**Kick-off: salt water powered walking spider**

We supply science kits to a large toy brand, which reopens our price every year. For next season it wants a walking spider that runs on a few drops of salt water, so that children can see electricity made without a bought battery. It is a cheap toy: cost counts in every piece and every minute of packing. Plan for 100,000 a year.

**What it must do**
- Walk at about 20 mm/s on a smooth table, on a supply rated at 1.2 V and about 0.1 W.
- Run for at least 10 minutes on one wetting, and for an hour before anything that is used up needs replacing.
- Stay within 140 mm wide, 130 mm long and 55 mm high while walking, and weigh less than 40 g, so that it fits the brand's carton.
- Take 1 N upward on any toe, about what a child's hand does when it sets the toy down, without damage.

**How it is used**
- The child builds it by hand, without tools, glue, screws or soldering.
- The child also starts, stops and refills it by hand. The part that is wetted must not work its way out, and must not go in upside down.
- Salt water must be kept away from the drive.
- It must meet EN 71 for ages 8 and up.

**Looks**

The brand's styling sheet asks for a glossy black spider with eight thin, jointed-looking legs, an egg-shaped abdomen, fangs and six red eyes. No fasteners may show.

**Who makes it**

We have a toolroom, a moulding shop, printing and packing lines, and the usual suppliers of turned, stamped, cast and wire parts, springs, sheet goods, motors and electronics.

---

Positions are in mm from the crank axis in the middle of the body: y runs to the rear, and heights are from the table.

**1. What the legs and motor must carry**

I aim for 32 g, which weighs 0.032 × 9.81 = 0.31 N. The 1 N on a toe is therefore three times the whole weight, and it sizes the legs and their links. Walking sizes the motor.

**2. One motor, one cross shaft, eight moving legs**

A small metal-air cell can give about 100 mA. Two motors at 68 mA each would ask for 136 mA, so there is one. It turns a cross shaft with a double crank on each end. Each crank moves two links, and each link moves two legs.

Left and right move alike. The front and rear links are half a turn apart, so the front four legs and the hind four take turns. Between strokes the belly rests on the table, so the gait needs no balancing.

**3. The abdomen rolls**

When only the first pair pushes, its toes are at y −41.5. With the centre of mass near y 13 (an estimate) and the rear support at y 54.7, the rear carries (13 + 41.5) / (54.7 + 41.5) = 57 % of the weight. A skid there would grip more than the toes. An 8 mm acetal roller on a 1.6 mm peg cuts the drag to 0.8 / 4, a fifth.

**4. 114:1 in three spur stages**

The motor is a coreless 6 × 12 mm type. At 68 mA it gives 0.05 mN m at 10,000 rpm. Lifting the body needs about 3 mN m at the crank with friction, an estimate to be tested.

| Gearing | Torque at the crank |
|---|---|
| Two spur stages, 28.5:1, 81 % efficient | 1.2 mN m |
| Worm, 114:1, about 35 % efficient | 2.0 mN m |
| Three spur stages, 114:1, 73 % efficient | 4.2 mN m |

Only the third is enough, and at 100 mA it reaches 6.6 mN m.

- The stages are 8:57 in module 0.3, then 9:36 twice in module 0.35.
- The first compound gear runs free on the crank shaft, which saves a shaft.
- The wheels are acetal. The 1.5 mm steel crank shaft runs in 1.55 mm holes in the ABS case.
- The shaft's ends are 1.1 mm squares, which keep both cranks in step.

**5. Legs on balls**

A plain hinge would let a leg swing but not lift. Each leg therefore rocks on a 5.6 mm ball, and its inner tail sits in a link that follows a small loop. A pin under the ball runs in a slot and stops the leg from twisting.

- The front throw is 1.5 mm on a 10.65 mm tail, and the rear 1.8 mm on 8.15 mm. A toe 43 mm out sweeps at least 12 mm and 19 mm.
- The crank turns 10,000 / 114 = 88 times a minute, or 1.46 a second. For 20 mm/s it must gain 13.7 mm a turn, under half of the 31 mm swept.
- With 1 N on a toe, the worst leg section is the 2.6 mm shank of the fourth leg: 25.6 N mm / 1.73 mm³ = 15 MPa. ABS yields at about 40.
- With the fourth leg swung forward, the same load puts about 6 N on its tail and 6 × 11.5 / 17.8 = 3.9 N on the rear link's guide fork. Its 1 × 2 mm prong sees 3.9 × 3.8 / 0.333, about 44 MPa. Acetal yields at about 65.

**6. The cell goes in the abdomen**

Under the gearbox, a 5.4 mm cell would raise the body and put brine beside the motor. In the abdomen it lies more than 30 mm behind the motor, on a floor that falls 12° to the rear. Vents below let air in and brine out.

- The stack is an air cathode, fabric, a magnesium plate and a sponge, in a tray with a clip-on cover. The face of 18 × 15.4 mm works at 68 mA / 2.77 cm² = 25 mA/cm².
- The sponge is squeezed from 1.5 to 1.0 mm. At 4 kPa over 18 × 14.4 mm it presses with 1 N, and it follows the plate as that wastes.
- The plate's 0.27 g holds 0.27 × 2.2 = 0.59 Ah in theory, or 8.7 h at 68 mA. Corrosion will take much of that.
- Two lugs stand 1 mm above the tray. Upside down they lift it against the lips of its bay.
- Two sprung contacts press on the tabs and hold the cell home. Pulling the cell out is the off switch, which saves a part.

**7. A hatch that needs one finger**

The red hatch starts as a strip on the crown and widens into a door. Pressing the strip's front end lifts the door by 75°. A moulded spring rod in each abdomen half holds it shut or open, so there is no separate spring or latch.

**8. Leads**

The motor is supplied with two 0.6 mm leads, already soldered to the contacts. They pass over a hook on the gear case and through the neck, where the case halves clamp them in a 0.5 mm gap. This is meant to keep a tug in the abdomen from the motor. The squeeze is only 0.1 mm, so its grip is to be tested.

**9. Red eyes in two pieces**

Six loose lenses would be slow to fit. Four sit on one web and two on one bar. In each piece one lens is pressed into a round hole and one into a slot, which leaves ±0.15 mm for the pitch. The small front lenses stand 0.15 mm clear all round.

**Making**

At 100,000 a year, moulds pay for every plastic piece. There are 38 mouldings of 35 shapes. Hook catches are reached through windows, so the moulds need no slides there.

- ABS, moulded: shells, gear case, belly, leg retainers, legs, fangs, feelers, cell bay, tray and cover. It takes a gloss and is springy enough for hooks.
- Clear red polycarbonate, moulded: eyes and hatch.
- Acetal, moulded: gears, cranks, links and roller.
- Crank shaft: cold-headed C10C steel, knurled under the output gear and nickel plated.
- Contacts: phosphor bronze strip 0.2 mm thick, stamped and nickel plated.
- Fabric and sponge: die cut.
- Bought: motor, 1.5 × 8 mm pin, magnesium plate and air cathode.

**Assembly**

1. Press the pinion on the motor, and the motor into the right case half. Add the pin, crank shaft and gears.
2. Lay the leads over their hook and through the neck. Close the case.
3. On each side fit the front link, crank and rear link.
4. Slide the contacts into the cell bay. Close the abdomen halves round bay, roller, hatch and neck.
5. Snap on the belly. Put each leg's tail into its link, tip the leg into its socket, and fit the retainers.
6. Fit fangs, feelers and flank panels. Press the eyes into the head shell and snap it on.
7. Fill and wet the cell, push it home and shut the hatch.

For service the head shell pulls off. A small screwdriver frees the retainers from below.

**Check against the brief**

| Target | Verdict |
|---|---|
| 20 mm/s | To be tested. At 0.7 V it drops to about half: (0.7 − 0.27) / (1.2 − 0.27). If the cell sags that far, its face must grow |
| 1.2 V, about 0.1 W | Met by the motor: 1.2 × 0.068 = 0.08 W rated, 0.12 W at 100 mA. The cell's voltage under load is to be tested |
| 10 minutes a wetting, an hour a plate | To be tested |
| 140 × 130 × 55 mm | Met: about 125 × 115 × 45 with the legs at full swing |
| Under 40 g | Met on the estimate of 32 g; to be weighed |
| 1 N on a toe | To be tested: link (44 MPa) and leg (15 MPa) hold by calculation, but the hooks that keep the retainers down are not worked out. They must be, for the 6 + 1 = 7 N that lifts the ball |
| Built without tools, glue, screws or solder | No glue, screws or solder: met. Whether a child's hand can close every press fit is to be tested |
| Started, stopped and refilled by hand | Met, but stopping means opening the hatch |
| Cell stays in, and not upside down | Key met: upside down the tray is 5.4 + 1 = 6.4 mm high, and the lips leave 5.65 mm; contact grip to be tested |
| Brine away from the drive | To be tested: the cell lies well behind the motor, but the lead clamp leaves a gap of 0.5 mm in the neck. Its ribs must be shaped to close round the leads |
| EN 71 | To be tested, above all the fangs' claws, whose tips are 0.7 mm across. That is narrow enough to enter the sharp-point gauge's slot of about 1 mm, so they must be made blunter |
| Styling | Met as drawn: eight jointed legs, egg-shaped abdomen, fangs, 4 + 2 red eyes and no screws; snap hooks show only through windows underneath |
| Low cost | Not costed: pieces, moulds and packing time must be priced before release |

Weak spots still open: the eight legs all differ, so the child must sort them, and they need marks that are not in the model yet. The bridge between the two large eye holes is only 0.93 mm wide; if it cracks as the lenses are pressed in, the eyes must move apart.

design.py (build123d, millimetres) builds the pieces and their assembly, and ends with product, the parts list, where each made piece names the folder of its shop programs. Its other words: bodies: what moves as one, the first standing still; joins: how the copies of a body hold; joints: a tree, each at 0 in the pose drawn; after: joints that move first; holds_by: the pair that keeps a setting, or hand, or load; stops: copies that meet at the end of a range; loops: pins that close a linkage; couples: gears, screws, belts and cables; followers: pushed along until they touch; cables: drawn only; order: each copy with the way it comes from, and how far; show: about six seconds of the product at work; comes_out: pulls right out; along: threaded on before the wire is fixed; bends: pressed aside as the other moves; limbs: a latch, tab or flap that bends as part of its piece; yearly: how many are made in a year; spec: the ratings, loads, sizes and flows of such a product; turn: leaves its place by turning; drives: what moves each axis; balances: it walks, flies, swims or balances. Part 1 of 2:

FILE: design.py
"""Salt water walking spider, a snap-together kit. It looks toward -y, and its left side is +x.

A magnesium-air cell in the abdomen feeds one motor. Three spur stages turn a cross shaft with a double crank on each end.
Each crank works two forked links, and each link takes the tails of two legs round a loop, so that the feet row:
down, back, up and forward. Left and right move alike. The front pairs step one after the other, then the third, which the fourth steadies,
and between these two strokes the belly rests on the floor. The abdomen trails on a free roller, so that the toes always outgrip it.
The second and third pairs bear most of the weight, and stay ahead of the centre of mass while they do. It makes about 20 mm a second.
"""
import functools
import math

from build123d import *


WALL, EGG_WALL = 1.2, 1             # outer shells; the abdomen's halves
THIN = 1.1                          # inner walls
DRAFT, CORE_DRAFT = 1, 0.6
PLAY = 0.1                          # running gap a side
GRIP = 0.04                         # light press of pegs, tenons and seats, which locate what hooks and shells keep in
BARB, HOOK_T, HOOK_TIP = 0.5, 1, 1.3        # snap hooks
LEAD_IN = 0.3
PEG, PEG_LENGTH = 1.6, 2.2
POST, BOSS = 2.4, 3.6               # under a peg, round a hole
STOUT_PEG, STOUT_LENGTH, STOUT_GRIP = 2.6, 2.6, 0.07        # the pegs that carry the abdomen
RIB = 0.8                           # ribs and the walls of bosses behind the abdomen's skin
RAMP = 30                           # of all that guides the cell in

# Thorax. Contours: height, front y, rear y, half width, fullness in front, fullness behind
THORAX_Y = -5
THORAX = [(9.6, -26, 17.8, 18.8, 2.2, 4), (12.5, -25.8, 17.6, 18.4, 2.2, 4), (15.5, -25.6, 17.3, 17.7, 2.2, 3.8),
          (18.5, -25.4, 16.6, 16.6, 2.2, 3.4), (21.5, -25.1, 15, 15.5, 2.3, 3), (24.3, -24.4, 13.2, 14.2, 2.5, 2.7),
          (26.8, -22.8, 10.8, 12.2, 2.6, 2.6), (28.8, -19.2, 7.6, 9.2, 2.5, 2.4), (30, -14.6, 3.8, 6.2, 2.2, 2.2),
          (30.65, -10.2, 0, 3.4, 2, 2), (30.9, -6.2, -3.8, 0.8, 2, 2)]
# Lobes: bearing from the nose, half angle, height where it starts, depth. Temple, cheek, then one over each leg
LOBES = [(58, 15, 29.5, -1.6), (38, 9, 24, 2), (63, 10, 21.5, 4.4), (88, 11, 22, 2.8), (116, 10, 20, 1.2), (137, 9, 20, 0.6)]
LOBE_RISE = 7
FLANK_SEAM = [(6.3, 24), (6.3, 11.5), (9.3, 4), (13.2, -7.5), (16.6, -6.5), (17.6, -2.2), (28, 1), (28, 24)]
SEAM_GAP = 0.16
ARCH = [(15.2, -17.1), (30, -28), (30, 24)]         # where the rim is raised over the leg roots
EYE_ORIGIN, EYE_RISE = (0, -23.8, 25), 32
FRONT_EYES = [(3.6, 0, -0.1, 6.2, 1.8), (8.7, 2.3, -2.2, 3, 1.4)]     # across, up, out, diameter, dome
EYE_BACK, EYE_PARTINGS = 5.6, [(-23, 10), (-19.8, 36)]      # y and slant of the step in each hole
TOP_EYE, TOP_EYE_D = (7.2, -9.3, 29.1), 4
EYE_BAR_Z = 25.65
EYE_SLOT, EYE_PLAY = 0.3, 0.15      # the straight of a slotted eye hole; the gap round a small lens
EYE_GRIP = 0.08                     # press of the large lenses, which carry the insert
FANG_AT, FANG_RADII, FANG_BACK = (5, -22.2, 10.6), (4.8, 6, 6.4), 1.4
CLAW_AT, CLAW_D, CLAW_LENGTH, CLAW_DROOP = (4, 5.7), (2.2, 0.7), 3, 20      # under each fang, toward the middle: x and z of its root
PRONG_X, PRONG_Y, PRONG_W = 10.9, -18.8, 2
HEAD_PEG = (13.8, -11.5)
FLANK_TENON, TENON = (14.2, 6.8), (1.5, 3)
FLANK_TAB = ((8.2, 12), (1.9, 4.1), (25.35, 26.45))     # tucks under the head shell

# Legs of the left side at mid stroke, from the hip: thigh bend, knee, two knuckles, ankle, toe
HIP_X, HIP_Z = 18, 9.5
HIP_Y = {1: -11.5, 2: -4.5, 3: 4.5, 4: 11.5}
LEGS = {1: [(7, 0, 0), (5.5, -10.5, 17.5), (8, -19.5, 16.5), (13, -26.5, 10), (18, -27.5, -0.5), (21.5, -30, -6.5)],
        2: [(7.5, 0, 0), (9.5, -8.5, 21.5), (17, -12, 22), (28.5, -14.5, 15), (34, -12.5, -0.5), (41.5, -12.5, -2.5)],
        3: [(7, 0, 0), (8.5, -7.5, 26), (17, -8, 27.5), (29, -6.5, 24), (36, 1.5, 6.5), (43, 3.5, 1.5)],
        4: [(7, 0, 0), (12.5, -4.5, 23), (20, 3, 20.5), (27.5, 13, 16.5), (32, 31, 4.5), (35, 37.5, 8)]}
LEG_BEARING = {1: -40, 2: -20, 3: 20, 4: 40}        # of the upright plane that each leg lies nearest to
LEG_BENDS = [2.7, 2.7, 3.5, 2.6, 1.9]
# Radii of each length of a limb: at its root, in its middle, at its far knuckle
LEG_RADII = [(2.4, 2.15, 2), (1.7, 1.85, 1.95), (1.55, 1.6, 1.65), (1.3, 1.25, 1.5), (1.3, 1.35, 0.9)]
KNUCKLE_STEP = 0.45
BALL_D, NECK_D, NECK_LENGTH = 5.6, 3.6, 2.4
TAIL_D, TAIL_BALL_D, TAIL_TIP = (4.3, 1.6), 2.8, 0.6        # a tail tapers from the hip to its own small ball, which ends in a flat
TAIL_RISE = 22                      # of the fourth leg's tail at its highest
# A pin under the hip ball runs in an upright slot of the belly and keeps the leg from twisting.
# A slot that is turned rolls its leg a little as it lifts, and so sets how far down the foot comes.
HIP_PIN, HIP_SLOTS = (2.4, 4.1), {1: 15, 2: 0, 3: 0, 4: 7}      # diameter and length; the slots' bearings
HIP_RANGES = {1: ((-12, 12), (-5, 32), (-2, 12)), 2: ((-10, 12), (-4, 22), (-2, 3)),      # swing, lift and twist from the pose as drawn
              3: ((-29, 3), (-31, 5), (-8, 5)), 4: ((-31, 3), (-40, 6), (-16, 6))}
FEELER_AT, FEELER_BEARING = (14.3, -19.4, 6.7), -65
FEELER_PEG = 2.2
FEELER = [(-1.2, 1.3, 1.35), (3, -3.3, 1.35), (4.4, -6.4, 8.8), (1.8, -11.6, 2.6), (-2.4, -10.4, -1.2)]
FEELER_BENDS = [1.8, 1.8, 1.8]
FEELER_RADII = [(1.3, 1.3, 1.5), (1.25, 1.3, 1.45), (1.25, 1.3, 0.9)]

# Belly and retainers, which share the hip sockets
BELLY_Z, BELLY_HALF_LENGTH, BELLY_CORNER, BELLY_EDGE = 3, 16.9, 4, 2
SOCKET_WALL, DECK_Z = 2.6, 14.3
RETAINER_PEGS = [(13.6, -15.5), (13.1, -0.2)]
RETAINER_Y, FENCE_LENGTH, FENCE_Z = (-16.6, 15.5), 11, 18.6
BACKING_Y, BACKING_Z = (6, 10), 11.5                # a rib behind each rear link
SHELF_X, SHELF_Y, SHELF_T = (8.8, 16.5), -21.6, 2.3         # carries fangs and feelers

# Drive: 8:57 in the fine module, then twice 9:36 in the coarse one, make 114:1. The first gear runs free on the crank shaft
# With the shafts' play taken up, and the holes 0.05 out of place, each mesh keeps a contact ratio over 1.
FINE, COARSE, SHIFT, BACKLASH, FACE = 0.3, 0.35, 0.45, 0.08, 1.5
PINION_TOOTH, WHEEL_TOOTH = (0.9, 1.15), (1, 1.25)       # addendum and dedendum, in modules
PINION_TEETH, FIRST_TEETH, SMALL_TEETH, WHEEL_TEETH = 8, 57, 9, 36
RATIO = FIRST_TEETH / PINION_TEETH * (WHEEL_TEETH / SMALL_TEETH) ** 2
CRANK_Z, MOTOR_BEARING, IDLER_BEARING = 15.7, 145, -13
SHAFT_D, SHAFT_LENGTH, SQUARE, SQUARE_LENGTH, IDLER_LENGTH = 1.5, 17, 1.1, 2.2, 8      # the idler is a pin to ISO 2338
BORE_D, GATE_WELL = SHAFT_D + 0.05, (3.6, 0.15)     # where a shaft runs; the recess that keeps a wheel's gate off its thrust face
MOTOR_D, MOTOR_LENGTH, MOTOR_SHAFT_D, MOTOR_FACE_X, TAG_SPACING = 6, 12, 0.8, 2, 2.4        # a coreless motor of size 0612
SEAT_D, SEAT_X, SEAT_RIB, SEAT_GRIP, CRADLE_X = 6.6, -1, 1, 0.03, 0.3      # the motor's sleeve with its three ribs, and the cradle at its nose
FIRST_X, SECOND_X, OUTPUT_X = 4.7, 2.8, 0.8         # flat backs of the wheels
SMALL_FACE, HUB, COLLAR_D = 2.3, (4.6, 2), 3.2
# The motor has 4 ohms and gives 0.9 mN m an ampere over its idle 12 mA: its rating takes 68 mA at 1.2 V, and its peak the cell's 100 mA.
# Lifting the body takes about 3 mN m at the crank, with friction, against 4.2 rated and 6.6 peak.
MOTOR_RPM, MOTOR_NM, PEAK_NM, EFFICIENCY = 10000, 0.00005, 0.000079, 0.73
CASE_X, CASE_Z, NECK_Z, NECK_END = 6.1, 5.6, (15.5, 22.3), 23.7
CASE = [(-14.5, CASE_Z), (15.5, CASE_Z), (15.5, NECK_Z[0]), (NECK_END, NECK_Z[0]), (NECK_END, NECK_Z[1]), (8.6, NECK_Z[1]),
        (3.2, 26), (-3.5, 26), (-11, 25.3), (-18.3, 18.5), (-18.3, 13), (-14.5, 11)]
CASE_PEGS = [(-12.2, 7.9), (13.5, 7.6), (-15.7, 16.6)]
CASE_TENON_Y, WIRE_NOTCH = 9, (11, 3, 19.4)
NECK_PEG, NECK_PEG_LENGTH = (22.2, 20.8), 2         # high on the neck's end, where the abdomen is deep enough for its socket
LEAD_HOOK, LEAD_LIP = (-10, 0, 23.3), 1             # carries the leads over the right crank and its links
CLAMP_X, CLAMP_Y, CLAMP_GAP = -2, 17.5, 0.5         # the case halves clamp the leads in the neck
TONGUE_Y = (10, 16.4)

# Cranks and links
THROW, CRANK_ANGLE = {"front": 1.5, "rear": 1.8}, 50        # each foot reaches further down than play and flex take back
ECCENTRIC_D, FLANGE_D, CRANKPIN_D, GUIDE_D = 6.2, 7, 2.4, 1.8
LINK_RIM, TAIL_RIM, LINK_ARM, GUIDE_ARM = 1, 0.8, 3, 2.6
LINK_T, BAR_T = {"front": 1.5, "rear": 2}, {"front": 2.3, "rear": 2}       # a link, and its bar with the two holes
LINK_X, END_FLOAT, PAD_D = {"front": 7.65, "rear": 10.4}, 0.3, 7.4        # cranks and links keep this gap from case and retainer
GUIDE_Y = {"front": 11, "rear": -16}
TAIL_SPARE = {"front": 0.3, "rear": 0.55}           # a tail draws back as it swings, and its ball stays 0.7 inside the hole
LINK_LEGS = {"front": (2, 1), "rear": (3, 4)}

# Abdomen, about its own centre, and the hatch in it
ABDOMEN_AT, ABDOMEN_RADII, ABDOMEN_TILT = (0, 43.2, 21.5), (24.7, 26.3, 19.6), -20
STRIP_W, STRIP_FRONT, DOOR_W, DOOR_SILL, DOOR_FLARE = 8.2, -10, 27, -9, (-6.8, -2.6, 0, 3.6)
HATCH_PROUD, HATCH_GAP, HATCH_FACING, HATCH_PULL, HATCH_OPENS = 0.25, 0.15, 45, 56, 75
HATCH_PIVOT, HATCH_NICK = (0, -2, 17.6), (3.8, 0.8, -15.4)      # nick: length, width, place
HATCH_PIN, HATCH_RIB, HATCH_RIB_END = (2, 1.9), 4.4, 7      # diameter and length; depth and lowest z of the two ribs
STOP_LUG, DETENT = (5.2, 268, 2.2), (8.6, 262, 2.5)     # distance and bearing from the pivot, diameter
DETENT_BITE, DETENT_PRELOAD, DETENT_RAMP, DETENT_X = 0.7, 0.06, 38, (2, 19)     # a spring rod in each half, from tip to root
SEAM_PEGS, SEAM_INSET = [-62, -155], 1.8        # angles round the seam from the crown
ROLLER_Y, ROLLER_D, ROLLER_W = 11.5, 8, 2.4     # runs on the third peg of the seam
VENT_Y, VENT = (-5, -2, 1), (5.6, 1.4)             # air for the cell and a drain, under the abdomen

# Cell, from the middle of its lower leading edge
CELL_AT, CELL_TILT, CELL_TRAVEL = (0, -9, -8.8), -12, 27
CELL_W, CELL_LENGTH, CELL_H, CELL_FLOOR, GRIP_W, GRIP_Y, GRIP_R = 22, 29, 5.4, 1, 24, 22.4, 24
STACK_W, STACK_Y, STACK_CORNER, TAB_X, TAB_Y = 18, (6.6, 22), 1.2, (0.7, 5.7), 1.5
FABRIC_MARGIN, SPONGE_MARGIN = (1, 0.5), (0, -1)        # wider and longer than the plate; the sponge keeps back from the tabs
CATHODE_T, MESH_T, FABRIC_T, ANODE_T, SPONGE_T, COVER_T = 0.5, 0.3, 0.5, 0.5, 1.5, 1.1
COVER_Z, CLIP_Y, CLIP_ROOT, CLIP_W, CLIP_SLOPE = 3.5, 20, 10.6, 1.6, 30     # the cover's two spring arms, and the underside of their barbs
TOE_X, TOE_Y, KEY = (6.3, 8.5), 2.5, 1      # two lugs over the cover's toes; they stand proud of the tray as its key
NOSE = 0.5                                  # height of the chamfers at the tray's nose
BAY_LENGTH, BAY_PEGS, BAY_WINDOW = 22.2, (4, 16), (14, 12)
LIP_Y, LIP_W, LIP_T, LIP_FLAT, LIP_RAMP = (3, 17.2), 1.2, 2, 2.6, 2.4
CONTACT_X, CONTACT_W, CONTACT_T, CONTACT_BEND = 3, 4, 0.2, 0.4
CONTACT_Y, CONTACT_SLOPE = (-7.5, -2.6, 3.6), 15        # tag, root of the arm, nose
CONTACT_LEAD_IN, CONTACT_PRELOAD = 3, 5     # its length; degrees bent further than it sits
TAG_H, TAG_HOLE = 3, (0.8, 2.1)             # the upright solder tag; diameter and height of its hole
SEAT_Y, PINCH = (-5.6, -4.5), 0.02          # a contact's base lies on a seat
FINGERS = [((-6.9, -5.9), THIN), ((-4.2, -2.9), 2)]     # from, to and thickness
POST_Y, BEAM_Z = -2.8, 1.3                  # front of the post, and underside of the beam on it that carries all these
LEAD_D, LEAD_LOOP = 0.6, 2.7                # a lead, and the radius of its spare loop in the abdomen

# Sizes that follow
MOTOR_YZ = Vector(0, CRANK_Z) + Vector(FINE * (PINION_TEETH + FIRST_TEETH) / 2, 0).rotate(Axis.Z, MOTOR_BEARING)
IDLER_YZ = Vector(0, CRANK_Z) + Vector(COARSE * (SMALL_TEETH + WHEEL_TEETH) / 2, 0).rotate(Axis.Z, IDLER_BEARING)
LINK_FACES = {which: (x - LINK_T[which] / 2, x + LINK_T[which] / 2) for which, x in LINK_X.items()}
PAD_X, FENCE_X = LINK_FACES["front"][0] - END_FLOAT, LINK_FACES["rear"][1] + END_FLOAT
ROLLER_AT = Vector(0, ROLLER_Y, ROLLER_D / 2 - ABDOMEN_AT[2])
EYE_PLANE = Plane(EYE_ORIGIN, x_dir=(1, 0, 0), z_dir=Vector(0, -1, 0).rotate(Axis.X, -EYE_RISE))
HATCH_PLANE = Plane.XY.rotated((-HATCH_FACING, 0, 0))
CELL_PLACE = Rot(CELL_TILT, 0, 0) * Pos(CELL_AT)
ANODE_Z = CELL_FLOOR + CATHODE_T + FABRIC_T
TAB_Z = {-1: CELL_FLOOR + MESH_T, 1: ANODE_Z + ANODE_T}         # the cathode's tab is on the right, the anode's on the left
SLOT_X = (CONTACT_X - CONTACT_W / 2 - PLAY / 2, CONTACT_X + CONTACT_W / 2)        # a contact's slot
STOP_Y = (CONTACT_Y[0] - PLAY / 2 - THIN, CONTACT_Y[0] - PLAY / 2)              # the wall ahead of its tag
CONTACT_DROP = (CONTACT_Y[2] - CONTACT_Y[1]) * math.tan(math.radians(CONTACT_SLOPE))
NOSE_LENGTH = NOSE / math.tan(math.radians(RAMP))
X, Y, Z = Vector(1, 0, 0), Vector(0, 1, 0), Vector(0, 0, 1)
CELL_UP, CELL_OUT = Z.rotate(Axis.X, CELL_TILT), Y.rotate(Axis.X, CELL_TILT)
LUG_AT, DETENT_AT = (Vector(HATCH_PIVOT) + Y.rotate(Axis.X, bearing) * reach for reach, bearing, _ in (STOP_LUG, DETENT))

# Hooks, named by what they keep in: the catch (x toward the barb, z toward the tip), the arm's length and width, and the ramp that lets go
HOOKS = {"retainer": (Plane((HIP_X - SOCKET_WALL / 2 - PLAY, 0, 5.6), x_dir=X, z_dir=-Z), 8, 2.6, 0),
         "case": (Plane((CASE_X + PLAY / 2, 11.8, 11), x_dir=-X, z_dir=Z), 7.2, 2.6, 0),
         "head": (Plane((14.4, -7.15, DECK_Z - THIN), x_dir=Y, z_dir=-Z), 11, 1.8, 40),
         "motor": (Plane((MOTOR_FACE_X - MOTOR_LENGTH - PLAY, MOTOR_YZ.X - (MOTOR_D + PLAY) / 2, MOTOR_YZ.Y), x_dir=Y, z_dir=-X), 4.3, 2.2, 0),
         "leads": (Plane(LEAD_HOOK, x_dir=Z, z_dir=-X), 4.2, 3, 0),
         **{f"abdomen {side}": (Plane((-sign * PLAY / 2, 5.5 - sign * (BARB + PLAY / 2) / 2, -17.3), x_dir=Y * sign, z_dir=-X * sign), 15, 2.2, 0)
            for side, sign in (("left", 1), ("right", -1))}}


# ---------------------------------------------------------------- shapes that several pieces use

def rod(at, way, d, length, draft=0):
    """A round bar from a point along a direction; with draft it grows on its way."""
    plane = Plane(Vector(at), z_dir=Vector(way))
    if draft:
        return Solid.make_cone(d / 2, d / 2 + length * math.tan(math.radians(draft)), length, plane)
    return Solid.make_cylinder(d / 2, length, plane)


def peg(at, way, d=PEG, length=PEG_LENGTH):
    """A peg with a lead-in at its tip."""
    bar = rod(at, way, d, length)
    return bar.chamfer(LEAD_IN, None, [bar.edges().filter_by(GeomType.CIRCLE).sort_by(Axis(at, way))[-1]])


def peg_hole(at, way, d=PEG, depth=PEG_LENGTH + 0.4, grip=GRIP):
    """A six-sided hole. A round peg beds into its flats as into six ribs, and so holds without splitting the boss."""
    corners = [Vector((d - grip) / math.sqrt(3), 0).rotate(Axis.Z, angle) for angle in range(0, 360, 60)]
    return Plane(Vector(at), z_dir=Vector(way)) * Solid.extrude(Face(Wire.make_polygon(corners)), Z * depth)


def stout_hole(at, way):
    return peg_hole(at, way, STOUT_PEG, NECK_PEG_LENGTH + 0.4, STOUT_GRIP)


def drafted_bar(x, width, z):
    """A bar between two x and two z. It has these sizes at its top, and grows downward."""
    grown = 2 * (z[1] - z[0]) * math.tan(math.radians(CORE_DRAFT))
    with BuildPart() as bar:
        with BuildSketch(Plane((sum(x) / 2, 0, z[0]))):
            Rectangle(x[1] - x[0] + grown, width + grown)
        extrude(amount=z[1] - z[0], taper=CORE_DRAFT)
    return bar.part


def hook_window(name):
    """The way by which the mould reaches the catch of a hook."""
    place, _, width, ramp = HOOKS[name]
    return place * drafted_bar((0, THIN), width + 2 * PLAY, (-18, THIN)).split(Plane.XY.rotated((0, -ramp, 0)), Keep.BOTTOM)


def hook(name, barb=BARB):
    """A snap arm with a barb and a lead-in of 30 degrees."""
    place, length, width, ramp = HOOKS[name]
    rise = barb * math.tan(math.radians(ramp))
    arm = drafted_bar((-HOOK_T, barb), width, (-length, rise + HOOK_TIP))
    return place * arm.split(Plane((barb, 0, rise + 0.3), z_dir=X.rotate(Axis.Y, -30)), Keep.BOTTOM) - hook_window(name)


def block(x, y, z):
    """A box between two x, two y and two z."""
    return Solid.make_box(*(abs(b - a) for a, b in (x, y, z)), Plane((min(x), min(y), min(z))))


def ellipsoid(radii, inset=0):
    ball = Solid.make_sphere(1, Plane((0, 0, 0), x_dir=(0, 0, -1), z_dir=X))
    a, b, c = (r - inset for r in radii)
    return ball.transform_geometry(Matrix([[a, 0, 0, 0], [0, b, 0, 0], [0, 0, c, 0], [0, 0, 0, 1]]))


def on_side(vector, side):
    return Vector(side * vector.X, vector.Y, vector.Z)


def both_sides(*shapes):
    return [*shapes, *(shape.mirror(Plane.YZ) for shape in shapes)]


def bent_line(points, radii):
    """Straight runs through the points, with a bend of the given radius at each corner."""
    points, edges = [Vector(p) for p in points], []
    start = points[0]
    for before, corner, after, radius in zip(points, points[1:], points[2:], radii):
        way_in, way_out = (corner - before).normalized(), (after - corner).normalized()
        reach = radius * math.tan(math.radians(way_in.get_angle(way_out)) / 2)
        edges += [Edge.make_line(start, corner - way_in * reach), Edge.make_tangent_arc(corner - way_in * reach, way_in, corner + way_out * reach)]
        start = corner + way_out * reach
    return Wire([*edges, Edge.make_line(start, points[-1])])


def limb(points, bends, radii, seam, neck):
    """A jointed limb: turned lengths along a bent line. Each swells to a round knuckle, and the next steps down from it."""
    edges, radius = bent_line(points, bends).order_edges(), neck
    seam = (seam - (edges[0] % 0) * seam.dot(edges[0] % 0)).normalized()
    skin = [Face(Wire.make_circle(neck, Plane(edges[0] @ 0, x_dir=seam, z_dir=edges[0] % 0)))]
    for k, (line, bend) in enumerate(zip(edges[::2], [*edges[1::2], None])):
        root, belly, knuckle = radii[max(k - 1, 0)]
        start, end = KNUCKLE_STEP * (k > 1), line.length - (0 if bend else knuckle)
        waist = [(end - 1.6, min(belly, knuckle - 0.2))] if bend and end > 6 else []
        knots = [(start, root), ((start + end - 1.6) / 2, belly), *waist, (end, knuckle)] if k else [(0, neck), (min(end, 2), root), (end, root)][:2 + (end > 2)]
        with BuildLine() as outline:
            if start:
                Line((0, radius), knots[0])
            add(Edge.make_spline(knots, tangents=[X] * len(knots), parameters=[run for run, _ in knots], scale=False))
            if not bend:
                RadiusArc(knots[-1], (line.length, 0), knuckle)
        place, radius = Plane(line @ 0, x_dir=line % 0, z_dir=(line % 0).cross(seam)), knots[-1][1]
        skin += [Face.revolve(place * edge, 360, Axis(line @ 0, line % 0)) for edge in outline.edges()]
        if bend:
            about, angle = (bend % 0).cross(bend % 1), (bend % 0).get_angle(bend % 1)
            skin.append(Face.revolve(Edge.make_circle(radius, Plane(bend @ 0, x_dir=seam, z_dir=bend % 0)), angle, Axis(bend.arc_center, about)))
            seam = seam.rotate(Axis((0, 0, 0), about), angle)
    return Solid(Shell(skin)).fix()


# ---------------------------------------------------------------- head and thorax

def thorax_point(row, bearing):
    z, front, rear, half, full_front, full_rear = row
    across, along = math.sin(math.radians(bearing)), -math.cos(math.radians(bearing))
    length, full = (THORAX_Y - front, full_front) if along < 0 else (rear - THORAX_Y, full_rear)
    reach = (abs(across / half) ** full + abs(along / length) ** full) ** (-1 / full)
    for middle, spread, top, depth in LOBES:
        grown = math.sin(math.pi / 2 * min(max((top - z) / LOBE_RISE, 0), 1)) ** 2
        reach += depth * grown * math.exp(-((abs(bearing) - middle) / spread) ** 2)
    return Vector(reach * across, THORAX_Y + reach * along, z)


@functools.cache
def thorax(inset=0):
    """The sculpted outside of the thorax, or the same so much further in, which runs out below the rim."""
    grid = [[thorax_point(row, bearing) for bearing in range(-180, 180, 5)] for row in THORAX]
    rings = []
    for k, ring in enumerate(grid):
        below, above = grid[max(k - 1, 0)], grid[min(k + 1, len(grid) - 1)]
        normals = [(ring[(j + 1) % len(ring)] - ring[j - 1]).cross(above[j] - below[j]).normalized() for j in range(len(ring))]
        drop = inset * sum(n.Z for n in normals) / len(normals)
        if k >= len(grid) - 3:      # the crown
            points = [p - Z * inset for p in ring]
        else:
            points = [p - Z * (drop if k or not inset else 0.5) - Vector(n.X, n.Y, 0) * ((inset - drop * n.Z) / (1 - n.Z ** 2)) for p, n in zip(ring, normals)]
        rings.append(Wire([Edge.make_spline(points, periodic=True, parameters=list(range(len(points) + 1)))]))
    return Solid.make_loft(rings)


def flank_zone(grown):
    """The upright prism in which the left flank cover lies."""
    with BuildPart() as zone:
        with BuildSketch() as plan:
            Polygon(*FLANK_SEAM, align=None)
            fillet(plan.vertices().filter_by(lambda v: v.Y < 20 and v.X < 20), 2)
            offset(amount=grown, kind=Kind.INTERSECTION)
        extrude(amount=40, dir=Z)
    return zone.part


def eye_hole(d, grip, side):
    """Width and height of the hole for a lens. Of a pressed pair, the left sits in a round hole, which places the piece,
    and the right between the flats of a slot, which keep it from turning and leave the pitch free. The other lenses stand clear."""
    return d - grip + (EYE_SLOT if grip > 0 and side < 0 else 0), d - grip


def front_eye_holes():
    """The outer and the inner halves of the holes. The first open upward and the second downward, so that they need no slide"""
    halves = {1: [], -1: []}
    for (x, up, _, d, _), (y, slant), grip in zip(FRONT_EYES, EYE_PARTINGS, (EYE_GRIP, -2 * EYE_PLAY)):
        for side in (1, -1):
            wide, high = eye_hole(d, grip, side)
            for way in halves:
                with BuildPart() as half:
                    with BuildSketch(EYE_PLANE.offset(-EYE_BACK - 1.5)):
                        with Locations((x, up)):
                            SlotOverall(wide, high)
                            Rectangle(wide, (high + GRIP) / 2, align=(Align.CENTER, Align.MIN if way > 0 else Align.MAX))
                    extrude(amount=EYE_BACK + 3)
                    split(bisect_by=Plane((x, y, 0), z_dir=Y.rotate(Axis.Z, slant) * -way))
                halves[way].append(half.part if side > 0 else half.part.mirror(Plane.YZ))
    return halves[1], halves[-1]


def top_eye_holes():
    with BuildPart() as holes:
        with BuildSketch(Plane.XY.offset(EYE_BAR_Z)):
            for side in (1, -1):
                with Locations((side * TOP_EYE[0], TOP_EYE[1])):
                    SlotOverall(*eye_hole(TOP_EYE_D, GRIP, side))
        extrude(amount=7)
    return holes.solids()


def head_openings():
    """For the fangs, the leg roots, the neck and the two flank covers."""
    with BuildPart() as mouth:
        with BuildSketch(Plane.XZ.offset(-FANG_AT[1] - FANG_BACK - 3)):
            with Locations((FANG_AT[0], FANG_AT[2]), (-FANG_AT[0], FANG_AT[2])):
                Ellipse(FANG_RADII[0] + 0.5, FANG_RADII[2] + 0.2)
            Rectangle(4 * FANG_AT[0], 2 * (FANG_AT[2] + FANG_RADII[2] - 1.8))
        extrude(amount=12)
    with BuildPart() as arch:
        with BuildSketch():
            Polygon(*ARCH, *((-x, y) for x, y in ARCH[::-1]), align=None)
        extrude(amount=DECK_Z, dir=Z)
    neck = block((-CASE_X - 1, CASE_X + 1), (8, 24), (0, NECK_Z[1] + PLAY))
    return [mouth.part, arch.part, neck, *both_sides(flank_zone(SEAM_GAP / 2))]


def make_head_shell():
    """Two ramped hooks hold it on the retainers, and a pull takes it off. It keeps in the eyes, flanks, fangs and feelers."""
    foot = (*HEAD_PEG, DECK_Z)
    with BuildPart() as room:
        add(thorax(WALL))
        bar_stop = rod((0, TOP_EYE[1], EYE_BAR_Z + THIN + PLAY), Z, PEG, 5, DRAFT)
        eye_stop = EYE_PLANE * block((-1, 1), (-0.3, 8), (THIN - EYE_BACK, 2))
        add([*both_sides(rod(foot, Z, POST, 12, DRAFT)), bar_stop, eye_stop], mode=Mode.SUBTRACT)
    with BuildPart() as shell:
        add(thorax())
        add(room.part, mode=Mode.SUBTRACT)
        for opening in head_openings():
            add(opening, mode=Mode.SUBTRACT)
        with BuildSketch(Plane.XY.offset(NECK_Z[1] + PLAY)):        # flat tongue over the neck
            with Locations((0, TONGUE_Y[0] + 2.6)):
                Rectangle(2 * CASE_X - 1, TONGUE_Y[1] - TONGUE_Y[0] - 2.6, align=(Align.CENTER, Align.MIN))
        extrude(amount=WALL, taper=5)
        add(both_sides(peg(foot, -Z, length=THIN + LEAD_IN), hook("head") & thorax(WALL / 2)))
        for holes in (*front_eye_holes(), top_eye_holes(), both_sides(hook_window("head"))):
            add(holes, mode=Mode.SUBTRACT)
    return shell.part


@functools.cache
def make_flank_left():
    with BuildPart() as post:
        with BuildSketch(Plane((*FLANK_TENON, DECK_Z))):
            Rectangle(TENON[0] + 0.6, TENON[1] + 0.6)
        extrude(amount=14, taper=-CORE_DRAFT)
        add(block(*FLANK_TAB[:2], (FLANK_TAB[2][0], 30)))
    with BuildPart() as flank:
        add(thorax())
        add(thorax(WALL) - post.part, mode=Mode.SUBTRACT)
        add(flank_zone(-SEAM_GAP / 2), mode=Mode.INTERSECT)
        split(bisect_by=Plane.XY.offset(DECK_Z))
        add(block(*FLANK_TAB) & thorax(WALL / 2))
        with BuildSketch(Plane((*FLANK_TENON, DECK_Z))):
            Rectangle(*TENON)
        extrude(amount=-THIN - LEAD_IN)
        chamfer(flank.edges().group_by(Axis.Z)[0], LEAD_IN)
    return flank.part


def make_flank_right():
    return mirror(make_flank_left(), Plane.YZ)


def make_eye_insert():
    """Four lenses on a web, along z as they look out."""
    with BuildPart() as eyes:
        with BuildSketch(Plane.XY.offset(-EYE_BACK)):
            spots = sorted((side * x, up) for x, up, *_ in FRONT_EYES for side in (1, -1))
            for a, b in zip(spots, spots[1:]):
                with Locations((Vector(a) + Vector(b)) / 2):
                    Rectangle(math.dist(a, b), 2, rotation=math.degrees(math.atan2(b[1] - a[1], b[0] - a[0])))
        extrude(amount=THIN)
        for x, up, out, d, dome in FRONT_EYES:
            for side in (1, -1):
                with BuildSketch(Plane((side * x, up, 0), x_dir=Y, z_dir=X)):
                    with BuildLine():
                        cap = TangentArc((0, out + dome), (d / 2, out), tangent=(1, 0))
                        Polyline(cap @ 0, (0, -EYE_BACK), (d / 2 - 0.1, -EYE_BACK), (d / 2, out - 2), cap @ 1)
                    make_face()
                revolve(axis=Axis((side * x, up, 0), Z))
                if d > 4:       # cored from behind
                    add(rod((side * x, up, out - 0.8), -Z, d - 3.4, EYE_BACK, 4), mode=Mode.SUBTRACT)
    return eyes.part


def make_top_eyes():
    """Two lenses on a bar, which lies between the gear case and a post of the head shell."""
    across, height = TOP_EYE[0], TOP_EYE[2] - EYE_BAR_Z
    with BuildPart() as eyes:
        Box(2 * across, 2, THIN, align=(Align.CENTER, Align.CENTER, Align.MIN))
        add(both_sides(rod((across, 0, 0), Z, TOP_EYE_D, height)))
        with Locations((across, 0, height), (-across, 0, height)):
            Sphere(TOP_EYE_D / 2, arc_size1=0, align=(Align.CENTER, Align.CENTER, Align.MIN))
        add(both_sides(rod((across, 0, height + 0.5), -Z, 1.5, height + 1, 3)), mode=Mode.SUBTRACT)     # cored from behind
    return eyes.part


def make_fangs():
    (x, y, z), (wide, deep, high) = FANG_AT, FANG_RADII
    back, bar_z = y + FANG_BACK, FEELER_AT[2]
    with BuildPart() as fangs:
        add(both_sides(Pos(FANG_AT) * Rot(0, 0, 90) * ellipsoid((deep, wide, high))))
        split(bisect_by=Plane.XZ.offset(-back))
        claw = Plane((CLAW_AT[0], back - WALL, CLAW_AT[1]), z_dir=-X.rotate(Axis.Y, -CLAW_DROOP))
        add(both_sides(Solid.make_cone(CLAW_D[0] / 2, CLAW_D[1] / 2, CLAW_LENGTH, claw)))
        add(block((-PRONG_X - PRONG_W / 2, PRONG_X + PRONG_W / 2), (back - WALL, back), (bar_z, bar_z + 2.4)))
        arm, prong = (PRONG_X - PRONG_W / 2, PRONG_X + PRONG_W / 2), (PRONG_Y - WALL / 2, PRONG_Y + WALL / 2)
        add(both_sides(block(arm, (back, prong[1]), (bar_z, bar_z + 2.4)), block(arm, prong, (bar_z - PEG_LENGTH, bar_z))))
        hollow = ellipsoid((wide, deep + FANG_BACK + 0.3, high), WALL)
        add(both_sides(Pos(x, back + 0.3, z) * hollow), mode=Mode.SUBTRACT)
    return fangs.part


@functools.cache
def make_feeler_left():
    with BuildPart() as feeler:
        add(limb(FEELER, FEELER_BENDS, FEELER_RADII, Y.rotate(Axis.Z, FEELER_BEARING), 0.9))
        add(peg((0, 0, 1), -Z, FEELER_PEG, PEG_LENGTH + 1))
    return feeler.part


def make_feeler_right():
    return mirror(make_feeler_left(), Plane.YZ)


# ---------------------------------------------------------------- legs, links and their sockets

def link_of(leg):
    return "front" if leg in LINK_LEGS["front"] else "rear"


def tail_length(leg):
    return HIP_X - LINK_X[link_of(leg)] + TAIL_SPARE[link_of(leg)]


def slot_way(leg):
    return X.rotate(Axis.Z, HIP_SLOTS[leg])


@functools.cache
def left_leg(leg):
    """A leg about the centre of its hip ball."""
    with BuildPart() as part:
        Sphere(BALL_D / 2, rotation=(0, 90, 0))
        add(rod((0, 0, 0), X, NECK_D, NECK_LENGTH))
        add(Solid.make_cone(TAIL_D[0] / 2, TAIL_D[1] / 2, tail_length(leg), Plane((0, 0, 0), z_dir=-X)))
        with Locations((-tail_length(leg), 0, 0)):
            Sphere(TAIL_BALL_D / 2, rotation=(0, 90, 0))
        split(bisect_by=Plane.YZ.offset(-tail_length(leg) - TAIL_TIP))
        add(peg((0, 0, 0), -Z, *HIP_PIN))
        add(limb([(NECK_LENGTH, 0, 0), *LEGS[leg]], LEG_BENDS, LEG_RADII, -Y.rotate(Axis.Z, LEG_BEARING[leg]), NECK_D / 2))
    return part.part


def make_leg(leg, side):
    return left_leg(leg) if side > 0 else mirror(left_leg(leg), Plane.YZ)


def link(which, bore):
    """A flat link about its crank eye, with x toward the rear and y up: two holes for leg tails, and a fork for the guide peg."""
    near, far = ((HIP_Y[leg], HIP_Z - CRANK_Z) for leg in LINK_LEGS[which])
    way, reach, slot, stroke = math.copysign(1, GUIDE_Y[which]), abs(GUIDE_Y[which]), GUIDE_D + 2 * PLAY, 2 * THROW[which]
    with BuildPart() as part:
        with BuildSketch() as plan:
            Circle(bore / 2 + PLAY + LINK_RIM + 0.1)
            SlotCenterPoint(Vector(near) / 2, near, LINK_ARM)
            SlotCenterPoint((way * (reach - 4) / 2, 0), (0, 0), GUIDE_ARM)
            with Locations((way * (reach - 1), 0)):
                Rectangle(stroke + 3, slot + 2 * LINK_RIM)
            chamfer(plan.vertices().filter_by(lambda v: v.distance_to((way * (reach - 2.5 - stroke / 2), -slot / 2 - LINK_RIM, 0)) < PLAY), 0.65)
            with Locations((way * (reach + 1), 0)):
                SlotCenterToCenter(stroke + 2.4, slot, mode=Mode.SUBTRACT)
            Circle(bore / 2 + PLAY * 0.75, mode=Mode.SUBTRACT)
        extrude(amount=LINK_T[which] / 2, both=True)
        with BuildSketch():
            SlotCenterPoint((Vector(near) + Vector(far)) / 2, far, TAIL_BALL_D + 2 * TAIL_RIM)
        extrude(amount=BAR_T[which] / 2, both=True)
        with Locations(near, far):
            Cylinder(TAIL_BALL_D / 2 + PLAY * 0.75, BAR_T[which], mode=Mode.SUBTRACT)
        chamfer(part.edges().filter_by(GeomType.CIRCLE).filter_by(lambda e: e.is_closed and e.radius < ECCENTRIC_D / 2), 0.2)
    return part.part


def make_front_link():
    return link("front", ECCENTRIC_D)


def make_rear_link():
    return link("rear", CRANKPIN_D)


def hip_sockets(upper):
    """What the four left legs need: a ball seat each, and below it the slot for the pin."""
    cuts = [Solid.make_sphere(BALL_D / 2 + PLAY, Plane((HIP_X, y, HIP_Z), z_dir=X, x_dir=-Z if upper else Z)) for y in HIP_Y.values()]
    half = HIP_PIN[0] / 2 + PLAY * 0.75
    slot = block((-SOCKET_WALL, SOCKET_WALL), (-half, half), (-HIP_PIN[1] - 3 * PLAY, 0))
    return cuts + [Pos(HIP_X, HIP_Y[leg], HIP_Z) * Rot(0, 0, bearing) * slot for leg, bearing in HIP_SLOTS.items() if not upper]


def retainer_catch():
    """A window in the belly, under whose lintel a retainer's hook catches. A small screwdriver frees it from below"""
    place, _, width, _ = HOOKS["retainer"]
    return Pos(place.origin) * drafted_bar((-THIN, THIN), width + 0.6, (-place.origin.Z, PLAY / 2))


def make_belly():
    half, floor = HIP_X + SOCKET_WALL / 2, BELLY_Z + THIN
    with BuildPart() as belly:
        with BuildSketch(Plane.XY.offset(HIP_Z)):
            RectangleRounded(2 * half, 2 * BELLY_HALF_LENGTH, BELLY_CORNER)
        extrude(amount=BELLY_Z - HIP_Z, taper=DRAFT)
        fillet(belly.edges().group_by(Axis.Z)[0], BELLY_EDGE)
        with BuildSketch(Plane.XY.offset(HIP_Z)):
            RectangleRounded(2 * (half - SOCKET_WALL), 2 * (BELLY_HALF_LENGTH - THIN), BELLY_CORNER - 1.5)
        extrude(amount=floor - HIP_Z, taper=DRAFT, mode=Mode.SUBTRACT)
        fillet(belly.faces().filter_by(Plane.XY).sort_by(Axis.Z)[1].edges(), BELLY_EDGE - THIN)
        with BuildSketch(Plane((0, BELLY_HALF_LENGTH - THIN / 2, HIP_Z))):      # rear wall, up to the flanks
            Rectangle(2 * (half - BELLY_CORNER - 1), THIN)
        extrude(amount=DECK_Z - PLAY - HIP_Z, taper=DRAFT)
        with BuildSketch(Plane.XY.offset(FEELER_AT[2])) as shelf:
            with Locations((SHELF_X[0], SHELF_Y)):
                Rectangle(SHELF_X[1] - SHELF_X[0], -SHELF_Y - BELLY_HALF_LENGTH + 0.9, align=Align.MIN)
            fillet(shelf.vertices().group_by(Axis.Y)[0], 2)
            mirror(about=Plane.YZ)
        extrude(amount=SHELF_T, dir=-Z, taper=DRAFT)
        with BuildSketch(Plane.XY.offset(floor)):       # beds of the gear case
            with Locations((0, CASE_TENON_Y), (0, -CASE_TENON_Y)):
                Rectangle(2 * CASE_X - 1, THIN)
                Rectangle(2 * TENON[0] + 2 * THIN, TENON[1] + 2 * THIN)
        extrude(amount=CASE_Z - floor)
        with BuildSketch(Plane.XY.offset(floor)):       # ribs that keep the rear links on the legs' tails
            with Locations((LINK_FACES["rear"][0] - END_FLOAT, BACKING_Y[0])):
                Rectangle(THIN, BACKING_Y[1] - BACKING_Y[0], align=(Align.MAX, Align.MIN))
            mirror(about=Plane.YZ)
        extrude(amount=BACKING_Z - floor, dir=Z, taper=CORE_DRAFT)
        chamfer(belly.faces().filter_by(lambda f: abs(f.center().Z - BACKING_Z) < PLAY and f.normal_at().Z > 0.9).edges().filter_by(Axis.Y), LEAD_IN)
        corner, middle = (rod((x, y, HIP_Z), -Z, BOSS, HIP_Z - floor + 0.3, DRAFT) for x, y in RETAINER_PEGS)
        corner &= block((0, half), (THIN / 2 - BELLY_HALF_LENGTH, HIP_Y[1] - 2.6), (0, HIP_Z))
        middle &= block((FENCE_X, half), (HIP_Y[2] + 2.6, HIP_Y[3] - 2.6), (0, HIP_Z))
        add(both_sides(hook("case"), middle, corner))
        holes = [peg_hole((x, y, HIP_Z), -Z) for x, y in RETAINER_PEGS] + [peg_hole(FEELER_AT, -Z, FEELER_PEG)]
        prong = Pos(PRONG_X, PRONG_Y, 0) * block(((GRIP - PRONG_W) / 2, (PRONG_W - GRIP) / 2), ((GRIP - WALL) / 2, (WALL - GRIP) / 2), (0, HIP_Z))
        add(both_sides(*hip_sockets(False), *holes, prong, hook_window("case"), retainer_catch()), mode=Mode.SUBTRACT)
        with Locations(*((side * TENON[0] / 2, side * CASE_TENON_Y, BELLY_Z) for side in (1, -1))):
            Box(TENON[0] - GRIP, TENON[1] - GRIP, 8, mode=Mode.SUBTRACT)
    return belly.part


def retainer_envelope():
    with BuildPart() as envelope:
        with BuildSketch(Plane.XY.offset(HIP_Z)) as plan:
            with Locations((FENCE_X - 0.1, RETAINER_Y[0])):
                Rectangle(HIP_X + SOCKET_WALL / 2 - FENCE_X + 0.1, RETAINER_Y[1] - RETAINER_Y[0], align=Align.MIN)
            fillet(plan.vertices().group_by(Axis.X)[-1], 1)
        extrude(amount=DECK_Z - HIP_Z, taper=DRAFT)
    return envelope.part


@functools.cache
def make_retainer_left():
    """The upper halves of four hip sockets, a hook for the belly, and a fence that keeps the links on their crank"""
    inner, outer, under = HIP_X - SOCKET_WALL / 2, HIP_X + SOCKET_WALL / 2, DECK_Z - THIN
    head, _, width, _ = HOOKS["head"]
    with BuildPart() as retainer:
        with BuildSketch(Plane.XZ):
            Polygon((inner, HIP_Z), (outer + 1, HIP_Z), (outer + 1, DECK_Z), (FENCE_X - 1, DECK_Z), (FENCE_X - 1, under),
                    (inner - 2.2, under), (inner - 0.1, under - 1), align=None)
        extrude(amount=20, both=True)
        add([rod((x, y, HIP_Z), Z, POST, under - HIP_Z + 0.2, DRAFT) for x, y in RETAINER_PEGS])
        add(retainer_envelope(), mode=Mode.INTERSECT)
        with BuildSketch(Plane((FENCE_X + THIN / 2, 0, DECK_Z))):
            Rectangle(THIN, FENCE_LENGTH)
        extrude(amount=FENCE_Z - DECK_Z, taper=CORE_DRAFT)
        add([hook("retainer"), *(peg((x, y, HIP_Z), -Z) for x, y in RETAINER_PEGS)])
        add([*hip_sockets(True), peg_hole((*HEAD_PEG, DECK_Z), -Z), hook_window("retainer")], mode=Mode.SUBTRACT)
        between = (HIP_Y[2] + 2, HIP_Y[3] - 2)      # the hook's window opens into the seats beside it
        add(block((inner - PLAY / 2, inner + THIN), between, (HIP_Z, HIP_Z + 2)), mode=Mode.SUBTRACT)
        across = (-width / 2 - 0.25, width / 2 + 0.25)      # the head shell's hook passes a slot, and catches under the deck
        add([head * block((-HOOK_T - BARB - 0.2, PLAY / 2), across, (-2, 3)), head * block((0, BARB + 0.4), across, (0, 3))], mode=Mode.SUBTRACT)
        raised = rod((HIP_X, HIP_Y[4], HIP_Z), -X.rotate(Axis.Y, TAIL_RISE), TAIL_D[0], 3)
        add([raised, block((0, HIP_X - 4.6), (HIP_Y[4] - 2, 20), (HIP_Z, DECK_Z))], mode=Mode.SUBTRACT)       # pass the fourth leg's tail
        add(block((0, FENCE_X + 0.4), (-20, -9), (HIP_Z, DECK_Z)), mode=Mode.SUBTRACT)      # passes the rear link's guide and the motor's stop
        with Locations((*FLANK_TENON, DECK_Z)):
            Box(TENON[0] - GRIP, TENON[1] - GRIP, 8, mode=Mode.SUBTRACT)
    return retainer.part


def make_retainer_right():
    return mirror(make_retainer_left(), Plane.YZ)


# ---------------------------------------------------------------- gearbox

def gear_face(module, teeth, shift):
    """Involute teeth of 20 degrees, the first on the x axis. The backlash comes off the wheels, so that the pinions keep long teeth."""
    pitch, pressure = module * teeth / 2, math.radians(20)
    (addendum, dedendum), thinned = (PINION_TOOTH, 0) if shift > 0 else (WHEEL_TOOTH, BACKLASH)
    base, root, tip = pitch * math.cos(pressure), pitch + module * (shift - dedendum), pitch + module * (shift + addendum)

    def half_tooth(r):
        roll = math.acos(min(base / r, 1))
        at_pitch = (module * (math.pi / 2 + 2 * shift * math.tan(pressure)) - thinned) / (2 * pitch)
        return math.degrees(at_pitch + math.tan(pressure) - pressure - math.tan(roll) + roll)

    def spot(r, angle):
        return Vector(r, 0).rotate(Axis.Z, angle)

    start, edges = max(base, root), []
    radii = (start, (2 * start + tip) / 3, tip)
    for middle in (360 * k / teeth for k in range(teeth)):
        up, down = ([spot(r, middle + side * half_tooth(r)) for r in radii] for side in (-1, 1))
        feet = [spot(root, middle + side * half_tooth(start)) for side in (-1, 1)]
        edges += [Edge.make_three_point_arc(*up), Edge.make_line(up[-1], down[-1]), Edge.make_three_point_arc(*down[::-1])]
        if root < base:
            edges += [Edge.make_line(feet[0], up[0]), Edge.make_line(down[0], feet[1])]
        edges.append(Edge.make_line(feet[1], spot(root, middle + 360 / teeth - half_tooth(start))))
    return Face(Wire(edges))


def compound_gear(module, teeth):
    with BuildPart() as gear:
        extrude(gear_face(module, teeth, -SHIFT), amount=FACE, dir=Z)
        extrude(Pos(0, 0, FACE) * gear_face(COARSE, SMALL_TEETH, SHIFT), amount=SMALL_FACE, dir=Z)
        Hole(BORE_D / 2)
        add(rod((0, 0, 0), Z, *GATE_WELL), mode=Mode.SUBTRACT)
    return gear.part


def make_first_gear():
    return compound_gear(FINE, FIRST_TEETH)


def make_second_gear():
    return compound_gear(COARSE, WHEEL_TEETH)


def make_output_gear():
    with BuildPart() as gear:
        extrude(gear_face(COARSE, WHEEL_TEETH, -SHIFT), amount=FACE, dir=Z)
        add(rod((0, 0, FACE), Z, *HUB))
        Hole((SHAFT_D - GRIP / 2) / 2)
        add(rod((0, 0, FACE + HUB[1]), -Z, *GATE_WELL), mode=Mode.SUBTRACT)
    return gear.part


def make_pinion():
    with BuildPart() as pinion:
        add(rod((0, 0, 0), Z, COLLAR_D, 0.8))
        extrude(Pos(0, 0, 0.8) * gear_face(FINE, PINION_TEETH, SHIFT), amount=FACE + 0.4, dir=Z)
        with BuildSketch():     # the bore is only just tight; three lands in it grip the shaft, and yield before the hub would split
            Circle((MOTOR_SHAFT_D - GRIP / 3) / 2)
            RegularPolygon(MOTOR_SHAFT_D / 2 - 0.03, 3, major_radius=False, mode=Mode.INTERSECT)
        extrude(amount=3, mode=Mode.SUBTRACT)
    return pinion.part


def make_crank_shaft():
    """Knurled in the middle for the output gear; the square ends keep both cranks in step."""
    with BuildPart() as shaft:
        Cylinder(SHAFT_D / 2, SHAFT_LENGTH - 2 * SQUARE_LENGTH)
        Box(SQUARE, SQUARE, SHAFT_LENGTH)
        Cylinder(SHAFT_D / 2, SHAFT_LENGTH, mode=Mode.INTERSECT)
    return shaft.part


def make_idler_shaft():
    with BuildPart() as shaft:
        add(rod((0, 0, 0), Z, SHAFT_D, IDLER_LENGTH))
        chamfer(shaft.edges().filter_by(GeomType.CIRCLE), 0.15)
    return shaft.part


def make_crank():
    """Along z as it sits on the shaft: hub, eccentric for the front link, flange, and the pin for the rear link opposite."""
    eccentric, pin = THROW["front"], -THROW["rear"]
    inner, flange, outer = LINK_FACES["front"][0], LINK_FACES["front"][1] + PLAY, LINK_FACES["rear"][0] - PLAY
    with BuildPart() as crank:
        add(rod((0, 0, CASE_X + END_FLOAT), Z, 3, inner - CASE_X - END_FLOAT))
        add(rod((eccentric, 0, inner), Z, ECCENTRIC_D, flange - inner))
        with BuildSketch(Plane.XY.offset(flange)):
            with Locations((pin, 0)):
                Circle(CRANKPIN_D / 2 + 0.5)
        extrude(amount=outer - flange)
        add(rod((eccentric, 0, flange), Z, FLANGE_D, outer - flange, -25))      # bevelled, to pass the third leg's tail
        add(peg((pin, 0, outer), Z, CRANKPIN_D, LINK_T["rear"] - PLAY))
        Box(SQUARE - GRIP, SQUARE - GRIP, SHAFT_LENGTH, mode=Mode.SUBTRACT)
    return crank.part

def make_motor():
    with BuildPart() as motor:
        add(rod((0, 0, 0), -Z, MOTOR_D, MOTOR_LENGTH))
        chamfer(motor.edges().filter_by(GeomType.CIRCLE), LEAD_IN)
        add(rod((0, 0, 0), -Z, MOTOR_SHAFT_D + 0.04, MOTOR_LENGTH - 2), mode=Mode.SUBTRACT)
        add(rod((0, 0, -1), -Z, 4.04, MOTOR_LENGTH - 4), mode=Mode.SUBTRACT)
        with Locations((TAG_SPACING / 2, 0, -MOTOR_LENGTH), (-TAG_SPACING / 2, 0, -MOTOR_LENGTH)):
            Box(0.8, 0.8, 0.4)
    return motor.part


def make_rotor():
    with BuildPart() as rotor:
        add(rod((0, 0, 2.85), -Z, MOTOR_SHAFT_D, MOTOR_LENGTH + 0.8))
        add(rod((0, 0, -1.05), -Z, 3.9, MOTOR_LENGTH - 4.1))
    return rotor.part


def case_envelope(side):
    with BuildPart() as envelope:
        with BuildSketch(Plane.YZ):
            Polygon(*CASE, align=None)
        extrude(amount=CASE_X, dir=X * side, taper=DRAFT)
    return envelope.part


def case_half(side):
    """What both halves of the gear case have: the walls, the neck, the crank bearing, and the guides of the links."""
    way, wall = X * side, CASE_X - THIN
    with BuildPart() as case:
        add(case_envelope(side))
        with BuildSketch(Plane.YZ) as room:
            Polygon(*CASE, align=None)
            offset(amount=-THIN, kind=Kind.INTERSECTION)
            with Locations((NECK_END, sum(NECK_Z) / 2)):
                Rectangle(4, NECK_Z[1] - NECK_Z[0] - 2 * THIN)
            with Locations((NECK_END, NECK_Z[1])):      # lets the leads rise to the contacts
                Rectangle(6, 3 * THIN)
        extrude(room.sketch, amount=wall, dir=way, taper=DRAFT, mode=Mode.SUBTRACT)
        add(rod((side * CASE_X, 0, CRANK_Z), way, PAD_D, PAD_X - CASE_X) - rod((0, 0, CRANK_Z), way, PAD_D - 2 * THIN, 10))
        for which, y in GUIDE_Y.items():
            shoulder = LINK_FACES[which][0] - 2 * PLAY
            add(rod((side * shoulder, y, CRANK_Z), -way, GUIDE_D + 1.1, shoulder - CASE_X + 0.1, DRAFT))
            add(peg((side * shoulder, y, CRANK_Z), way, GUIDE_D, LINK_T[which] + 0.7))
        add(peg((side * CASE_X, *NECK_PEG), way, STOUT_PEG, NECK_PEG_LENGTH))
        add(EYE_PLANE * block((0, side * 2), (-1, 1), (-EYE_BACK - 3.8, -EYE_BACK - PLAY)))         # backs the eye insert
        add(block((0, side * TENON[0]), (side * CASE_TENON_Y - TENON[1] / 2, side * CASE_TENON_Y + TENON[1] / 2), (BELLY_Z + 0.1, CASE_Z + 0.5)))
        add([rod((0, y, z), way, BOSS if side > 0 else POST + 0.4, wall + 0.1, DRAFT) for y, z in CASE_PEGS])
        thrust = FIRST_X + PLAY if side > 0 else FACE + HUB[1] - OUTPUT_X + 2 * PLAY
        add(rod((side * thrust, 0, CRANK_Z), way, HUB[0], CASE_X - thrust - 0.1, DRAFT))
        add(rod((0, 0, CRANK_Z), way, BORE_D, 10), mode=Mode.SUBTRACT)
        catch, _, width, _ = HOOKS["case"]
        y, z = catch.origin.Y, catch.origin.Z
        add(block((side * (wall - 0.2), side * 7), (y - width / 2 - 0.3, y + width / 2 + 0.3), (z - PLAY, z + HOOK_TIP + 0.3)), mode=Mode.SUBTRACT)
    return case.part


def clamp_rib(root, edge, inset=THIN / 2, thickness=THIN):
    """A rib across the neck, from one x to another. It keeps so far inside the neck's top and bottom."""
    place = Plane((edge, CLAMP_Y, sum(NECK_Z) / 2), x_dir=Y, z_dir=X * (edge - root))
    return place * drafted_bar((-thickness / 2, thickness / 2), NECK_Z[1] - NECK_Z[0] - 2 * inset, (-abs(edge - root), 0))


def rib_roots(case):
    """Where a half's rib meets the side, top and bottom of the neck."""
    beside = case.edges().filter_by(lambda e: all(abs(abs((e @ end).Y - CLAMP_Y) - THIN / 2) < PLAY for end in (0, 1)))
    return beside.filter_by(lambda e: max(abs((e @ end).X) for end in (0, 1)) > CASE_X - THIN - PLAY)


def make_case_left():
    with BuildPart() as case:
        add(case_half(1))
        nose = Vector(CRADLE_X, MOTOR_YZ.X, MOTOR_YZ.Y)         # a cradle round the motor's nose, open toward the first gear
        cradle = rod(nose, X, MOTOR_D + 2 * THIN, CASE_X - CRADLE_X - 0.5, CORE_DRAFT) - rod(nose, X, MOTOR_D + 1.4 * PLAY, CASE_X, -CORE_DRAFT)
        add(cradle.split(Plane(nose, z_dir=Y.rotate(Axis.X, MOTOR_BEARING)).offset(-0.6)) & case_envelope(1))
        stop = MOTOR_YZ + Vector(2.7, 0).rotate(Axis.Z, MOTOR_BEARING + 50)
        add(rod((MOTOR_FACE_X, stop.X, stop.Y), X, 1.5, CASE_X - THIN - MOTOR_FACE_X + 0.1, DRAFT))
        add(rod((SECOND_X + PLAY, GUIDE_Y["front"], CRANK_Z), X, 2, CASE_X - THIN - SECOND_X, DRAFT))       # keeps the second gear on its pin
        add([clamp_rib(CASE_X - THIN / 2, 0), clamp_rib(0, CLAMP_X + CLAMP_GAP / 2, THIN + 2.5 * PLAY, RIB + PLAY)])     # its tongue presses on the leads
        fillet(rib_roots(case), THIN / 2)
        add([peg_hole((0, y, z), X) for y, z in CASE_PEGS], mode=Mode.SUBTRACT)
    return case.part


def make_case_right():
    """The motor is pressed between three narrow ribs of a wider sleeve, which yield before the sleeve is strained.
    Its leads are laid over a hook and drawn snug across a rib in the neck, so that their spare length stays in the abdomen."""
    y, width, z = WIRE_NOTCH
    boss_x = SECOND_X - FACE - SMALL_FACE - PLAY
    seat = Vector(SEAT_X, MOTOR_YZ.X, MOTOR_YZ.Y)
    ribs = [seat + Y.rotate(Axis.X, MOTOR_BEARING + angle) * (MOTOR_D - SEAT_GRIP + SEAT_RIB) / 2 for angle in (0, 120, 240)]
    with BuildPart() as case:
        add(case_half(-1))
        add([peg((0, y, z), X) for y, z in CASE_PEGS])
        add(rod(seat, -X, SEAT_D + 2 * THIN, CASE_X + SEAT_X - 0.1, DRAFT) & case_envelope(-1))
        add(rod(seat - X * SEAT_X, -X, SEAT_D + 1.4 * PLAY, 10, -CORE_DRAFT), mode=Mode.SUBTRACT)
        add([rod(at - X * LEAD_IN, -X, SEAT_RIB, CASE_X + SEAT_X - LEAD_IN) for at in ribs])
        add(hook("motor", 0.9))     # the motor goes in from inside, leads first, up to this stop
        add([hook("leads", LEAD_LIP), clamp_rib(THIN / 2 - CASE_X, CLAMP_X - CLAMP_GAP / 2)])
        fillet(rib_roots(case), THIN / 2)
        add(hook_window("leads"), mode=Mode.SUBTRACT)
        add(rod((boss_x, IDLER_YZ.X, IDLER_YZ.Y), -X, BOSS, CASE_X + boss_x - 0.1, DRAFT))
        add(peg_hole((SECOND_X, IDLER_YZ.X, IDLER_YZ.Y), -X, SHAFT_D, IDLER_LENGTH), mode=Mode.SUBTRACT)
        with BuildSketch(Plane.YZ):
            with Locations((y, z)):
                Rectangle(width, 8, align=(Align.CENTER, Align.MIN))
        extrude(amount=-CASE_X - 0.1, taper=DRAFT, mode=Mode.SUBTRACT)
    return case.part


# ---------------------------------------------------------------- abdomen

@functools.cache
def egg(inset=0):
    return ellipsoid(ABDOMEN_RADII, inset).rotate(Axis.X, ABDOMEN_TILT)


def egg_point(angle, inset, x=0, further=0):
    """A point of egg(inset) at an angle from the crown toward the rear, and so much further in along its normal."""
    a, b, c = (r - inset for r in ABDOMEN_RADII)
    size, sin, cos = math.sqrt(1 - (x / a) ** 2), math.sin(math.radians(angle)), math.cos(math.radians(angle))
    point = Vector(x, b * size * sin, c * size * cos) - Vector(0, sin / b, cos / c).normalized() * further
    return point.rotate(Axis.X, ABDOMEN_TILT)


@functools.cache
def hatch_zone(grown):
    """What the hatch takes of the abdomen: a narrow strip on the crown, which flares into a door down the back."""
    strip, door = STRIP_W / 2 + grown, DOOR_W / 2 + grown
    lift = Z.rotate(Axis.X, -16)        # the flare's edge runs the way that the door lifts there
    with BuildPart() as zone:
        with BuildSketch(Plane((0, STRIP_FRONT - 3 * grown, 9))):
            RectangleRounded(2 * strip, 15, 2.2, align=(Align.CENTER, Align.MIN))
        extrude(amount=20)
        with BuildSketch(Plane(HATCH_PLANE.z_dir * 19.2 - lift * 10, x_dir=X, z_dir=HATCH_PLANE.z_dir)):
            with BuildLine():
                flare = Spline(*((x, y - grown) for x, y in zip((strip, strip + 2.8, door - 2.2, door), DOOR_FLARE)), tangents=((0.1, 1), (0, 1)))
                Polyline((0, DOOR_FLARE[0] - 8), (strip, DOOR_FLARE[0] - 8), flare @ 0)
                Polyline(flare @ 1, (door, 15), (0, 15))
                mirror(about=Plane.YZ)
            make_face()
        extrude(amount=18, dir=lift)
        with BuildSketch(Plane.XZ.rotated((CELL_TILT, 0, 0)).offset(-9)):
            with Locations((0, DOOR_SILL - grown)):
                RectangleRounded(2 * door, 22, 1.8, align=(Align.CENTER, Align.MIN))
        extrude(amount=-25)
    return zone.part


def contact_place(side):
    return CELL_PLACE * Pos(side * CONTACT_X, 0, TAB_Z[side] + CONTACT_DROP)


def abdomen_openings(side):
    """For the neck, the vents and the roller."""
    with BuildPart() as opening:
        with BuildSketch(Plane.YZ.shift_origin(Vector(0, NECK_END + 1.3, sum(NECK_Z) / 2) - ABDOMEN_AT)):
            Rectangle(10, NECK_Z[1] - NECK_Z[0] + PLAY, align=(Align.MAX, Align.CENTER))
        extrude(amount=CASE_X + 0.02, dir=X * side, taper=DRAFT)
        with BuildSketch(Plane.XY.offset(-ABDOMEN_AT[2])):
            with Locations(*((0, y) for y in VENT_Y)):
                SlotOverall(*VENT)
        extrude(amount=4)
        add(rod(ROLLER_AT, X * side, ROLLER_D + 6 * PLAY, ROLLER_W / 2 + 2 * PLAY))
    return opening.part.solids()
